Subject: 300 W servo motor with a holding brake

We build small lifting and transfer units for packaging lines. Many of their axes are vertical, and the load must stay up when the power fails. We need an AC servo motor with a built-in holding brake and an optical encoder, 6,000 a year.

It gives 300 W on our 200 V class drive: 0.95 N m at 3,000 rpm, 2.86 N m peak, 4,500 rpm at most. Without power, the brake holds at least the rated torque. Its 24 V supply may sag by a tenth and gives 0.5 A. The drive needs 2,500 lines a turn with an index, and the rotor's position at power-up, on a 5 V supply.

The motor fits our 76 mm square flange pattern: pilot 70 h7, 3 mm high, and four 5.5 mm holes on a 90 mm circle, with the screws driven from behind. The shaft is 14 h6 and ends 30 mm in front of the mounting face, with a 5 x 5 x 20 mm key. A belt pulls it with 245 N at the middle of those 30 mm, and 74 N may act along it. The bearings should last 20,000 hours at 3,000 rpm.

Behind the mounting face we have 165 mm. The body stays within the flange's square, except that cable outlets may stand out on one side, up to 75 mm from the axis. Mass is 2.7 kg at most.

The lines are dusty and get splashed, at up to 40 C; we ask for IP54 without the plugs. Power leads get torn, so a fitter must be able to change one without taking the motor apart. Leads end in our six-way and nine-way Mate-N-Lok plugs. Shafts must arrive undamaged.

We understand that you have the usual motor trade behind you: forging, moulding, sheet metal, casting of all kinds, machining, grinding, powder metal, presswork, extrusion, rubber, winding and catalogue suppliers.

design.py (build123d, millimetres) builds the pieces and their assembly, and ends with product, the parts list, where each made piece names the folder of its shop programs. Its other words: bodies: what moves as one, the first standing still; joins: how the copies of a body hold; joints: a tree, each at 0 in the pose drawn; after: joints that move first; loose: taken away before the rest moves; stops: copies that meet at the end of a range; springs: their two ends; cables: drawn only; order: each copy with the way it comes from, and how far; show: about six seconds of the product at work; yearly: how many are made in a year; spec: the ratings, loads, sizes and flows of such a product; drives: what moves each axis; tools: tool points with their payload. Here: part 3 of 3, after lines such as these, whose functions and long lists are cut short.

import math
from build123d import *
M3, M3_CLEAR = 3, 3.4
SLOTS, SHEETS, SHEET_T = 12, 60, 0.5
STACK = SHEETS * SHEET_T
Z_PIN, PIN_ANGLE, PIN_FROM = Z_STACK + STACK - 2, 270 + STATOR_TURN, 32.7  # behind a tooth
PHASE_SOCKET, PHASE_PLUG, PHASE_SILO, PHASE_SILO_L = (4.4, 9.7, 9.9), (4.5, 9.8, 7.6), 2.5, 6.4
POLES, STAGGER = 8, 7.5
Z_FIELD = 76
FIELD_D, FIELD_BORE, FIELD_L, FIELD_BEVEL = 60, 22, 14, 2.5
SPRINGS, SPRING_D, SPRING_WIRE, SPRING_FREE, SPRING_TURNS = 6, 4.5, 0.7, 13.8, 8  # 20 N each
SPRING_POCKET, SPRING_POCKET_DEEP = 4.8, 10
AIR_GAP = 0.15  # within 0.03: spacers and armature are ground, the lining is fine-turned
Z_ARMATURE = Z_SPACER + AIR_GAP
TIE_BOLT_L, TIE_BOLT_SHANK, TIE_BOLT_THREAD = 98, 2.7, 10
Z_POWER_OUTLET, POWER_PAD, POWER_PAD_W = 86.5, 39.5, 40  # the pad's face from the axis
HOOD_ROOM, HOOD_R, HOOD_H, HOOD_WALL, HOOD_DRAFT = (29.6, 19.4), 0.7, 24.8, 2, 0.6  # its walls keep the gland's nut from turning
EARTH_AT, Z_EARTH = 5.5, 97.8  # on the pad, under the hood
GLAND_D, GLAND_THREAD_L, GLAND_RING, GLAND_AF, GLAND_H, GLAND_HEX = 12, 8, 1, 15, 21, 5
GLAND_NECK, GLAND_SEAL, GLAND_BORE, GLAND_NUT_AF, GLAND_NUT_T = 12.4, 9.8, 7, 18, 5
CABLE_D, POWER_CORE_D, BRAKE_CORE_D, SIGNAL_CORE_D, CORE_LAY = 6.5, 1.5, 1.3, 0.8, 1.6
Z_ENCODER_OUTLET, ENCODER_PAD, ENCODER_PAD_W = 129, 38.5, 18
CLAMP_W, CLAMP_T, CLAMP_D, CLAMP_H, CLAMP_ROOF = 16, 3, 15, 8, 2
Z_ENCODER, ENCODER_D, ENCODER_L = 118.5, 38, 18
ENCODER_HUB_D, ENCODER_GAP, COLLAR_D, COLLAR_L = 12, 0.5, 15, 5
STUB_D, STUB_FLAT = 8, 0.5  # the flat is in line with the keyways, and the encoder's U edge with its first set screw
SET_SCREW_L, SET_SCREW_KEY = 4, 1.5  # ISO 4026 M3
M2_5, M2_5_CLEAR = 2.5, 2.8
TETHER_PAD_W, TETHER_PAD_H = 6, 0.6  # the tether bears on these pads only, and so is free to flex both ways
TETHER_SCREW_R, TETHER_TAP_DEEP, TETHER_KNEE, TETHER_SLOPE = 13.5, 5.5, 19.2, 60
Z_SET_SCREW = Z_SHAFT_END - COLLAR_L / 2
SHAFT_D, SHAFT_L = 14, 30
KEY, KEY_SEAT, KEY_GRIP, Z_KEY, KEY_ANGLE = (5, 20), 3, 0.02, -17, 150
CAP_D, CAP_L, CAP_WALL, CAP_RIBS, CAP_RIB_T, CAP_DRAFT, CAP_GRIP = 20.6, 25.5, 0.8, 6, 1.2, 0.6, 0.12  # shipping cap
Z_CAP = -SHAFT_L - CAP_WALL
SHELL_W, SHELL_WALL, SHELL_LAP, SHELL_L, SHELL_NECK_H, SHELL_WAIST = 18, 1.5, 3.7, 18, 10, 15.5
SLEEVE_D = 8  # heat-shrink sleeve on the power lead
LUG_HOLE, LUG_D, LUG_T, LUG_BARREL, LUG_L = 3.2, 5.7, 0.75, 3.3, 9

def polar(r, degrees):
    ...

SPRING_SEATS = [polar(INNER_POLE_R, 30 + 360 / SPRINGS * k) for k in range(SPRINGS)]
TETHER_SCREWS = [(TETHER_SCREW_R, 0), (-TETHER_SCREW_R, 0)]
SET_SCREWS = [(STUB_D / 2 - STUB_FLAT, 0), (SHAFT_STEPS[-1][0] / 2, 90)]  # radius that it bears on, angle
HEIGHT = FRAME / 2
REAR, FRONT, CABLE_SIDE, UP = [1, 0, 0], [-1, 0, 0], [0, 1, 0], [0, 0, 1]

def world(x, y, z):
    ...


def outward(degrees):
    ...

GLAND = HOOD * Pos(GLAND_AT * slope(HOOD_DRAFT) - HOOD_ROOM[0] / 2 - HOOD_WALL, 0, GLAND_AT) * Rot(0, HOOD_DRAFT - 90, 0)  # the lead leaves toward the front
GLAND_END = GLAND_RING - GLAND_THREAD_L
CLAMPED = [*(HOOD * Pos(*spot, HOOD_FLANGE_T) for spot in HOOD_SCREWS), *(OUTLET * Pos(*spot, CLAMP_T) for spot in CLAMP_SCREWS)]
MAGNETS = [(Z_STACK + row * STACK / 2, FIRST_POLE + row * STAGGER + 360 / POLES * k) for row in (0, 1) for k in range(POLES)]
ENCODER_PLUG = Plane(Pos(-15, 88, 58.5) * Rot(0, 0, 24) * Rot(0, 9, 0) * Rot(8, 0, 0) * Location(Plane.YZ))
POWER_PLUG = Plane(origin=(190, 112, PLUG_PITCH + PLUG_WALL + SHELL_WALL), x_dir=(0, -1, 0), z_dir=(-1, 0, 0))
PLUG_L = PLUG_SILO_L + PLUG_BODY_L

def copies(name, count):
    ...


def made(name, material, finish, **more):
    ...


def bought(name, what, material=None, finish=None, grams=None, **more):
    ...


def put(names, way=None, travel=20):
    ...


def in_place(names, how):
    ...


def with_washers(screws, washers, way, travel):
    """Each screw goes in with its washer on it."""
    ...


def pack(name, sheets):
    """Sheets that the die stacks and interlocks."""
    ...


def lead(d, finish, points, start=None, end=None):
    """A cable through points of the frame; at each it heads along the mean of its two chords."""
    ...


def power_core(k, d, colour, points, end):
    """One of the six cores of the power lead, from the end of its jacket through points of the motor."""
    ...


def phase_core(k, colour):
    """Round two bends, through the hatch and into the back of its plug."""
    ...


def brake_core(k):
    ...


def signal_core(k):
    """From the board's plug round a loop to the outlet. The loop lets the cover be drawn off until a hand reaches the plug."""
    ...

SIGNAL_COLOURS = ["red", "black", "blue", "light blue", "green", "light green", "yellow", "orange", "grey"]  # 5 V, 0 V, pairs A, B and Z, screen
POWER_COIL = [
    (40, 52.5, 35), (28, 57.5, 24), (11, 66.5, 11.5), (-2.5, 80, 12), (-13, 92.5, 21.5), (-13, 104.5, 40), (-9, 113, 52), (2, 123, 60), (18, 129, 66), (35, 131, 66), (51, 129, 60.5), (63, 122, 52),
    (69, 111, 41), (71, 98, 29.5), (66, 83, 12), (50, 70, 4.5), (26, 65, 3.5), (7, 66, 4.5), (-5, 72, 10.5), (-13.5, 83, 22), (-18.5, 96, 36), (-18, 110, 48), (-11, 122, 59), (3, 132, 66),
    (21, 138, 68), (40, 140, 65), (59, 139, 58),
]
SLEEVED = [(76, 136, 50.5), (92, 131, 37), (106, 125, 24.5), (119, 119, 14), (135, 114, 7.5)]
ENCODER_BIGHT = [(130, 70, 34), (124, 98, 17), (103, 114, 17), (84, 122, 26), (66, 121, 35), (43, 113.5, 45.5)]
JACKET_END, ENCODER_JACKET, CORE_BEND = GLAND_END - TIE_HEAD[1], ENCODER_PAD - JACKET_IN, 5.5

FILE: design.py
POWER_WAY = [*(Plane(GLAND).from_local_coords((0, 0, z)) for z in (JACKET_END, GLAND_H + 1)), *POWER_COIL, *SLEEVED, *(POWER_PLUG.from_local_coords((0, 0, z)) for z in (PLUG_L + SHELL_L - SHELL_LAP + 1, PLUG_L))]
POWER_LEAD = lead(CABLE_D, "black rubber", POWER_WAY, FRONT, REAR)
SLEEVE = {"d": SLEEVE_D, "finish": "black plastic", "through": POWER_LEAD["through"][-2 - len(SLEEVED):-2]}
EARTH_X = POWER_PAD + LUG_BARREL / 2
EARTH_WAY = [(53, -0.6, 88), (52.4, -3.8, 93.6), (49.4, -7.4, 96.8), (44.4, -7.6, Z_EARTH), (EARTH_X, EARTH_AT - LUG_L + 1.5, Z_EARTH)]  # the longest core, so the last to be pulled
PAINT, BLACK = "#17171a paint", "blackened steel"
LOCKED = "with thread locker"
STATOR_SHEETS, ROTOR_SHEETS, COILS, LINERS = copies("Stator lamination", SHEETS), copies("Rotor lamination", SHEETS), copies("Stator coil", SLOTS), copies("Slot liner", SLOTS)
MAGNET_NAMES = copies("Magnet", len(MAGNETS))
ON_AXIS = [0, 0, HEIGHT]
PLUG_UP, PLUG_DOWN, DOWN = list(ENCODER_PLUG.y_dir), list(-ENCODER_PLUG.y_dir), [0, 0, -1]
GLAND_OUT = list(Plane(GLAND).z_dir)
ROTOR_PACKS = ROTOR_SHEETS[:SHEETS // 2], ROTOR_SHEETS[SHEETS // 2:]
ENCODER = "hollow-shaft optical encoder 38 mm, 8 mm bore, 2500 lines, index, 8-pole UVW at power-up, RS-422, 5 V, 300 kHz, 100 C"
GLAND_UNIT = "cable gland M12 x 1.5, cable 3.5 to 7 mm, nylon, IP68"
PHASE_UNIT, BRAKE_UNIT = "Micro-Fit 3.0 connector, 3 ways, 600 V 8.5 A", "JST PH connector, 2 ways, 2 A"
POWER_UNIT = "Mini Universal Mate-N-Lok plug, 6 ways, 600 V 9 A, with strain relief shell"

product = {
    "name": "AC servo motor 300 W with brake and encoder",
    "yearly": 6000,
    "pieces": {
        **made("Front flange", "aluminium A380", PAINT),
        **made("Stator housing", "aluminium 6063-T6", PAINT),
        **made("Centre plate", "aluminium A380", PAINT),
        **made("Brake housing", "aluminium A380", PAINT),
        **made("Rear plate", "aluminium A380", PAINT),
        **made("Encoder cover", "aluminium A380", PAINT),
        **made("Tie bolt", "bolt steel 23MnB4", BLACK, threads=[{"male": True, "d": M3, "pitch": 0.5, "from": [0, 0, -TIE_BOLT_L], "to": [0, 0, TIE_BOLT_THREAD - TIE_BOLT_L]}]),  # class 8.8, tightened to 0.8 N m with thread locker
        **made("Label", "PET", "#b8322c plastic"),
        **made("Stator lamination", "electrical steel M400-50A", "grey steel"),
        **made("Slot liner", "PET", "white plastic"),
        **made("End insulator", "PBT-GF30 V0", "#d9d2bd plastic"),
        **made("Ring board", "FR4", "green"),
        **made("Shaft", "steel C45", "bright steel"),
        **made("Rotor lamination", "electrical steel M400-50A", "grey steel"),
        **made("Balancing plate", "brass C260", "brass"),
        **made("Bearing keeper", "structural steel S355", "zinc steel"),
        **made("Shaft cap", "LDPE", "clear", flexible=True),
        **made("Field core", "free-cutting steel 11SMnPb30", "zinc steel"),
        **made("Brake spring", "spring steel", "bright steel"),
        **made("Brake shim", "stainless steel 304", "stainless steel"),
        **made("Armature", "steel DC01", "grey steel"),
        **made("Friction disc", "bakelite", "#5a4632 plastic"),  # a resin-bonded friction compound, its friction 0.25 at least
        **made("Brake spacer", "free-cutting steel 11SMnPb30", "bright steel"),
        **made("End plate", "steel DC01", "grey steel"),
        **made("Brake hub", "sintered steel", "grey steel"),
        **made("Tether", "stainless spring steel 301", "stainless steel", flexible=True),
        **made("Outlet hood", "PA6-GF30 V0", "black plastic"),
        **made("Hood gasket", "rubber NBR", "black rubber"),
        **made("Outlet bush", "rubber NBR", "black rubber"),
        **made("Outlet clamp", "PA6-GF30", "black plastic"),
        **bought("Stator coil", "enamelled copper wire 0.5 mm, class F, 66 turns", "copper", "copper", 12),
        **bought("Stator potting", "heat-conducting epoxy potting resin, class F", "epoxy resin", "black plastic", 48),
        **bought("Magnet", "sintered NdFeB arc magnet N38SH 12 x 3.2 x 15, nickel plated", "neodymium magnet", "nickel", 3.5),
        **bought("Rotor band", "resin-impregnated glass banding tape 0.3 mm", "glass fibre tape", "#d8cf9a plastic", 6),
        **bought("Brake coil", "self-bonded copper coil 24 V 10 W, 910 turns of 0.212 mm wire, taped", "copper", "copper", 40),
        **bought("Brake potting", "epoxy potting resin", "epoxy resin", "black plastic", 3),
        **bought("Front bearing inner", "BEARING 6202"),
        **bought("Front bearing outer", "BEARING 6202"),
        **bought("Rear bearing inner", "BEARING 6201"),
        **bought("Rear bearing outer", "BEARING 6201"),
        **bought("Front circlip", "shaft circlip DIN 471 15 x 1, groove 14.3 x 1.1", "spring steel", BLACK, 0.7, flexible=True),
        **bought("Rear circlip", "shaft circlip DIN 471 12 x 1, groove 11.5 x 1.1", "spring steel", BLACK, 0.5, flexible=True),
        **bought("Wave washer", "wave spring washer for bearing 6201, 31.6 x 26.4 x 0.4, free height 2.7, 50 N as fitted", "spring steel", "bright steel", 0.7, flexible=True),
        **bought("Bearing shim", "shim ring 25 x 35 x 0.2, steel, DIN 988", "steel strip, cold rolled", "bright steel", 0.7),
        **bought("Stator pin", "ISO2338 3x5"),
        **bought("Sealing ring", "flat sealing ring DIN 7603 3.5 x 6 x 1, aluminium, for M3", "aluminium", "aluminium", 0.05),
        **bought("Shaft seal", "rotary shaft seal 15 x 26 x 7, type A, fkm", "rubber", "dark grey rubber", 5.5),
        **bought("Body O-ring", "ORING 65x1.5"),
        **bought("Cover O-ring", "ORING 60x1.5"),
        **bought("Output key", "parallel key DIN6885 A 5 x 5 x 20, steel C45", "steel C45", "bright steel", 3.7),
        **bought("Hub key", "parallel key DIN6885 A 3 x 3 x 10, steel C45", "steel C45", "bright steel", 0.7),
        **bought("Encoder body", ENCODER, "aluminium", "aluminium", 45,
                 threads=[{"male": False, "d": M2_5, "pitch": 0.45, "from": [*spot, -TETHER_PAD_H], "to": [*spot, TETHER_TAP_DEEP - TETHER_PAD_H]} for spot in TETHER_SCREWS]),
        **bought("Encoder hub", ENCODER, "stainless steel", "stainless steel", 14,
                 threads=[{"male": False, "d": M3, "pitch": 0.5, "from": [*polar(COLLAR_D / 2, a), Z_SET_SCREW - Z_ENCODER], "to": [*polar(STUB_D / 2, a), Z_SET_SCREW - Z_ENCODER]} for _, a in SET_SCREWS]),
        **bought("Board socket", "JST SH connector, 9 ways", "nylon", "white plastic", 0.2),
        **bought("Lead plug", "JST SH connector, 9 ways", "nylon", "white plastic", 0.1),
        **bought("Phase socket", PHASE_UNIT, "nylon", "black plastic", 0.7),
        **bought("Phase plug", PHASE_UNIT, "nylon", "black plastic", 0.8),
        **bought("Brake socket", BRAKE_UNIT, "nylon", "white plastic", 0.1),
        **bought("Brake plug", BRAKE_UNIT, "nylon", "white plastic", 0.1),
        **bought("Gland body", GLAND_UNIT, "pa6", "black plastic", 2, threads=[{"male": True, "d": GLAND_D, "pitch": 1.5, "from": [0, 0, GLAND_RING], "to": [0, 0, GLAND_END]}]),
        **bought("Gland seal", GLAND_UNIT, "rubber", "black rubber", 0.6),
        **bought("Gland dome", GLAND_UNIT, "pa6", "black plastic", 1.3),
        **bought("Gland locknut", GLAND_UNIT, "pa6", "black plastic", 1, threads=[{"male": False, "d": GLAND_D, "pitch": 1.5, "from": [0, 0, -HOOD_WALL], "to": [0, 0, -HOOD_WALL - GLAND_NUT_T]}]),
        **bought("Cable tie", "cable tie 2.5 x 100, nylon, 80 N", "pa66", "white plastic", 0.3, flexible=True),
        **bought("Earth lug", "crimp ring terminal M3, bare, 0.5-1.5 mm2", "copper, tinned", "tin", 0.4),
        **bought("Encoder plug", "Mini Universal Mate-N-Lok plug, 9 ways, with strain relief shell", "nylon", "#dfe3d0 plastic", 5),
        **bought("Plug shell", "Mini Universal Mate-N-Lok plug, 9 ways, with strain relief shell", "nylon", "black plastic", 1.5),
        **bought("Shell screw", "Mini Universal Mate-N-Lok plug, 9 ways, with strain relief shell", "steel", "zinc steel", 0.3),
        **bought("Power plug", POWER_UNIT, "nylon", "#dfe3d0 plastic", 4),
        **bought("Power shell", POWER_UNIT, "nylon", "black plastic", 1.3),
        **bought("Power shell screw", POWER_UNIT, "steel", "zinc steel", 0.3),
        **bought("Rear screw", "ISO4762 M3x16", finish=BLACK),
        **bought("Lock washer", "spring lock washer M3, DIN 7980, square section, 3.1 x 5.6 x 1", "spring steel", BLACK, 0.1),
        **bought("Cover screw", f"ISO7380 M3x35 {LOCKED}", finish=BLACK),
        **bought("Keeper screw", f"ISO4762 M3x16 {LOCKED}", finish=BLACK),
        **bought("Field screw", f"ISO4762 M3x8 {LOCKED}"),
        **bought("Brake bolt", f"ISO4762 M3x16 {LOCKED}"),
        **bought("Set screw", f"ISO4026 M3x{SET_SCREW_L} {LOCKED}"),
        **bought("Tether screw", f"ISO7380 M2.5x5 {LOCKED}"),
        **bought("Foot screw", f"ISO7045 M3x6 {LOCKED}"),
        **bought("Earth screw", "ISO7045 M3x8"),  # on a lock washer and bare metal; it holds nothing else
        **bought("Clamp screw", f"ISO7045 M3x8 {LOCKED}"),
        **bought("Clamp washer", "ISO7089 M3"),
    },
    "bodies": {
        "frame": ["Stator housing-1"],
        "rotor": ["Shaft-1", *ROTOR_SHEETS, *MAGNET_NAMES, "Rotor band-1", *copies("Balancing plate", 2), "Front bearing inner-1", "Rear bearing inner-1", "Front circlip-1", "Rear circlip-1",
                  "Output key-1", "Hub key-1", "Brake hub-1", "Friction disc-1", "Encoder hub-1", *copies("Set screw", 2)],
        "armature": ["Armature-1"],
        "cap": ["Shaft cap-1"],
    },
    "joins": [
        *[[a, b, "press"] for sheets in (STATOR_SHEETS, *ROTOR_PACKS) for a, b in zip(sheets, sheets[1:])],  # the interlocks
        *[[sheet, "Stator housing-1", "press"] for sheet in STATOR_SHEETS],  # the wound pack is shrunk in as one
        *[[sheet, "Shaft-1", "press"] for sheet in (*ROTOR_SHEETS, *copies("Balancing plate", 2))],
        *[[name, ROTOR_SHEETS[SHEETS // 4 + k // POLES * SHEETS // 2], "glue"] for k, name in enumerate(MAGNET_NAMES)],
        *[["Rotor band-1", name, "glue"] for name in MAGNET_NAMES],
        *[[name, "End insulator-2", "tie"] for name in COILS],  # wound round both insulators and the liners
        *[[name, "Ring board-1", "solder"] for name in COILS],
        ["Phase socket-1", "Ring board-1", "solder"],
        *[["Stator potting-1", name, "glue"] for name in ("Stator housing-1", *copies("End insulator", 2), *COILS, "Ring board-1")],
        ["Front bearing inner-1", "Shaft-1", "press"],
        ["Rear bearing inner-1", "Shaft-1", "press"],
        ["Stator pin-1", "Stator housing-1", "press"],
        ["Shaft seal-1", "Front flange-1", "press"],
        ["Output key-1", "Shaft-1", "press"],
        ["Hub key-1", "Shaft-1", "press"],
        ["Brake hub-1", "Shaft-1", "press"],
        ["Brake potting-1", "Field core-1", "glue"],
        ["Brake coil-1", "Brake potting-1", "glue"],
        ["Brake socket-1", "Brake potting-1", "glue"],
        ["Board socket-1", "Encoder body-1", "solder"],  # to the board that closes its rear end
        ["Phase plug-1", "Phase socket-1", "snap"],
        ["Label-1", "Stator housing-1", "glue"],
    ],
    "joints": [
        {"name": "shaft", "type": "hinge", "on": "frame", "moves": "rotor", "at": ON_AXIS, "axis": REAR, "after": {"brake": AIR_GAP}},
        # 120 N of springs give 1.3 N m, and 1.04 if friction falls to 0.2. The coil pulls the armature off with 155 N at 100 C, 21.6 V and the widest gap;
        {"name": "brake", "type": "slide", "on": "frame", "moves": "armature", "at": world(0, 0, Z_ARMATURE), "axis": FRONT, "range": [0, AIR_GAP]},
        {"name": "cap", "type": "slide", "on": "rotor", "moves": "cap", "at": world(0, 0, Z_CAP), "axis": FRONT, "range": [0, CAP_L + 15], "loose": True},
    ],
    "stops": [{"joint": "brake", "at": 0, "between": ["Armature-1", "Friction disc-1"]}, {"joint": "brake", "at": AIR_GAP, "between": ["Armature-1", "Brake shim-1"]}],
    "springs": [{"copy": name, "from": ["frame", world(*spot, Z_FIELD + FIELD_L - SPRING_POCKET_DEEP)], "to": ["armature", world(*spot, Z_ARMATURE)]} for name, spot in zip(copies("Brake spring", SPRINGS), SPRING_SEATS)],
    "drives": [{"joint": "shaft", "by": ["Stator lamination-15", "Magnet-1"], "rated": 0.95, "peak": 2.86, "speed": 27000, "brake": True}],  # 0.47 N m an ampere when hot; rated at 3000 rpm, 4500 at most
    "tools": [{"on": "Shaft-1", "at": world(0, 0, -SHAFT_L / 2), "payload_kg": 25}],  # the rated radial load of 245 N

    # Supplies, all from the separate drive, which has the mains fuses, limits current and winding heat, and whose stop circuit cuts the phases and the brake's 24 V:
    #   200 V class three-phase, 2.1 A rated, 6.3 A peak: power plug 1 to 3, cores of 0.5 mm2, phase plug, ring board, twelve coils in star
    #   protective earth: power plug 4, lug on the brake housing
    #   24 V DC, 0.42 A: power plug 5 and 6, brake plug, brake coil; its varistor is at the drive
    #   5 V DC, 0.15 A: encoder plug, lead plug, encoder
    #   A, B, Z (U, V, W for a moment after power-up): three RS-422 pairs from the encoder to its plug
    # Both leads are jacketed cable, made up on the bench: threaded through gland and hood, or clamp, bush and cover, before their small plugs are loaded.
    "cables": [
        POWER_LEAD,
        SLEEVE,
        lead(CABLE_D, "black rubber", [world(ENCODER_JACKET, 0, Z_ENCODER_OUTLET), world(ENCODER_PAD + CLAMP_H + 1, 0, Z_ENCODER_OUTLET), *ENCODER_BIGHT,
                                       *(ENCODER_PLUG.from_local_coords((0, 0, z)) for z in (PLUG_L + SHELL_L - SHELL_LAP + 1, PLUG_L))]),
        *[phase_core(k, colour) for k, colour in enumerate(("white", "red", "blue"))],
        *[brake_core(k) for k in (0, 1)],
        power_core(0, POWER_CORE_D, "green", EARTH_WAY, UP),
        *[signal_core(k) for k in range(len(SIGNAL_COLOURS))],
    ],
    "order": [
        {"group": "housed stator", "steps": [
            put("Stator housing-1"),
            put("Stator pin-1", outward(PIN_ANGLE), 10),
            {"group": "stator", "steps": [
                pack("stator pack", STATOR_SHEETS),
                put("@stator pack"),
                put(LINERS, REAR, STACK + 8),
                put("End insulator-1", FRONT, 10),
                put("End insulator-2", REAR, 10),
                in_place(COILS, "wound"),
                {"group": "ring board", "steps": [put("Ring board-1"), put("Phase socket-1", REAR, 5)]},
                put("@ring board", REAR, 10),
            ]},
            put("@stator", REAR, 50),
            in_place("Stator potting-1", "poured"),
        ]},
        {"group": "rotor and flange", "steps": [
            put("Shaft-1"),
            pack("front pack", ROTOR_PACKS[0]),
            pack("rear pack", ROTOR_PACKS[1]),
            *[put(name, REAR, 120) for name in ("Balancing plate-1", "@front pack", "@rear pack", "Balancing plate-2")],
            *[put(name, outward(a), 10) for name, (_, a) in zip(MAGNET_NAMES, MAGNETS)],
            in_place("Rotor band-1", "wound"),
            put("Hub key-1", outward(KEY_ANGLE), 10),
            put("Bearing keeper-1", FRONT, 55),
            put(["Front bearing inner-1", "Front bearing outer-1"], FRONT, 55),
            put("Front circlip-1", FRONT, 40),
            {"group": "front shield", "steps": [put("Front flange-1"), put("Body O-ring-1", REAR, 15), put("Bearing shim-1", REAR, 20)]},
            put("@front shield", FRONT, 55),
            *with_washers(copies("Keeper screw", 3), copies("Sealing ring", 3), FRONT, 25),
            put("Shaft seal-1", FRONT, 40),
        ]},
        # the motor is built up on the shaft, whose bare output end stands on the nest's anvil: pressing hub and rear bearing on loads no ball of the front bearing
        put("@rotor and flange"),
        put("@housed stator", REAR, 140),  # on a guide, against the magnets' pull
        {"group": "brake field", "steps": [
            put("Field core-1"),
            put("Brake coil-1", REAR, 15),
            put("Brake socket-1", CABLE_SIDE, 10),
            in_place("Brake potting-1", "poured"),
            put("Centre plate-1", FRONT, 10),
            put(copies("Field screw", 3), FRONT, 25),
            put("Body O-ring-2", FRONT, 10),
            put("Body O-ring-3", REAR, 40),
        ]},
        put("@brake field", REAR, 85),
        put("Brake hub-1", REAR, 55),
        # the disc goes on loose, so that the hub centres it before the springs clamp it
        put(copies("Brake spring", SPRINGS), REAR, 15),
        put("Brake shim-1", REAR, 55),
        put("Armature-1", REAR, 55),
        put(copies("Brake spacer", 3), REAR, 10),
        put("Friction disc-1", REAR, 55),
        put("End plate-1", REAR, 55),
        put(copies("Brake bolt", 3), REAR, 20),
        put("Brake housing-1", REAR, 80),
        put(copies("Tie bolt", 4), REAR, TIE_BOLT_L + 10),
        put(["Rear bearing inner-1", "Rear bearing outer-1"], REAR, 45),
        put("Rear circlip-1", REAR, 35),
        {"group": "rear shield", "steps": [put("Rear plate-1"), put("Body O-ring-4", FRONT, 10), put("Cover O-ring-1", REAR, 10), put("Wave washer-1", FRONT, 20)]},
        put("@rear shield", REAR, 45),
        *with_washers(copies("Rear screw", 4), copies("Lock washer", 4), REAR, 25),
        {"group": "encoder", "steps": [put(["Encoder body-1", "Encoder hub-1"]), put("Board socket-1", REAR, 5), put("Tether-1", FRONT, 10), put(copies("Tether screw", 2), FRONT, 10)]},
        put("@encoder", REAR, 30),
        *[put(name, outward(KEY_ANGLE + angle), 10) for name, (_, angle) in zip(copies("Set screw", 2), SET_SCREWS)],
        put(copies("Foot screw", 2), REAR, 35),  # tightened when the encoder's U edge is trimmed to the voltage of the U winding
        put("Lead plug-1", CABLE_SIDE, 20),
        put("Encoder cover-1", REAR, 40),
        *with_washers(copies("Cover screw", 3), copies("Sealing ring", 6)[3:], REAR, 40),
        put("Outlet bush-1", CABLE_SIDE, 15),
        put("Outlet clamp-1", CABLE_SIDE, 15),
        {"put": ["Phase plug-1"], "path": [[PHASE_SILO_L + 0.2, 0, 0], [0, 20, 0]]},
        put("Brake plug-1", CABLE_SIDE, 20),
        put("Earth lug-1", CABLE_SIDE, 10),
        *with_washers(["Earth screw-1"], ["Lock washer-5"], CABLE_SIDE, 20),
        put("Hood gasket-1", CABLE_SIDE, 10),
        {"group": "hood", "steps": [
            put("Outlet hood-1"),
            put("Gland locknut-1", [0, -1, 0], 25),
            put(["Gland body-1", "Gland seal-1", "Gland dome-1"], GLAND_OUT, 15),
            in_place("Cable tie-1", "tied"),
        ]},
        put("@hood", CABLE_SIDE, 15),
        *with_washers(copies("Clamp screw", len(CLAMPED)), copies("Clamp washer", len(CLAMPED)), CABLE_SIDE, 30),
        {"group": "power plug", "steps": [put("Power plug-1"), put("Power shell-1", UP, 15), put("Power shell-2", DOWN, 15), put("Power shell screw-1", UP, 15), put("Power shell screw-2", DOWN, 15)]},
        put("@power plug", UP, 20),
        put("Encoder plug-1", PLUG_UP, 30),
        put("Plug shell-1", PLUG_UP, 15),
        put("Plug shell-2", PLUG_DOWN, 15),
        put("Shell screw-1", PLUG_UP, 15),
        put("Shell screw-2", PLUG_DOWN, 15),
        put("Label-1", UP, 10),
        put("Output key-1", outward(KEY_ANGLE), 10),
        put("Shaft cap-1", FRONT, 30),
    ],
    "show": [
        {"move": {"cap": CAP_L + 15}, "seconds": 1},
        {"move": {"brake": AIR_GAP}, "seconds": 0.3},
        {"move": {"shaft": 1080}, "seconds": 2},
        {"move": {"shaft": 990}, "seconds": 0.5},
        {"move": {"shaft": 900}, "seconds": 0.5},
        {"move": {"shaft": 0}, "seconds": 1.5},
        {"move": {"brake": 0}, "seconds": 0.3},
    ],
    "spec": {
        "grams": 2400,
        "volts": 200,
        "watts": 300,
        "mates": [["Front flange-1", "PCD 90"]],
        "loads": [{"on": "Shaft-1", "newtons": 245, "way": [0, 0, -1], "at": world(0, 0, -SHAFT_L / 2)}, {"on": "Shaft-1", "newtons": 74, "way": REAR, "at": world(0, 0, -SHAFT_L)},
                  {"joint": "shaft", "newton_metres": 2.86}],
    },
}
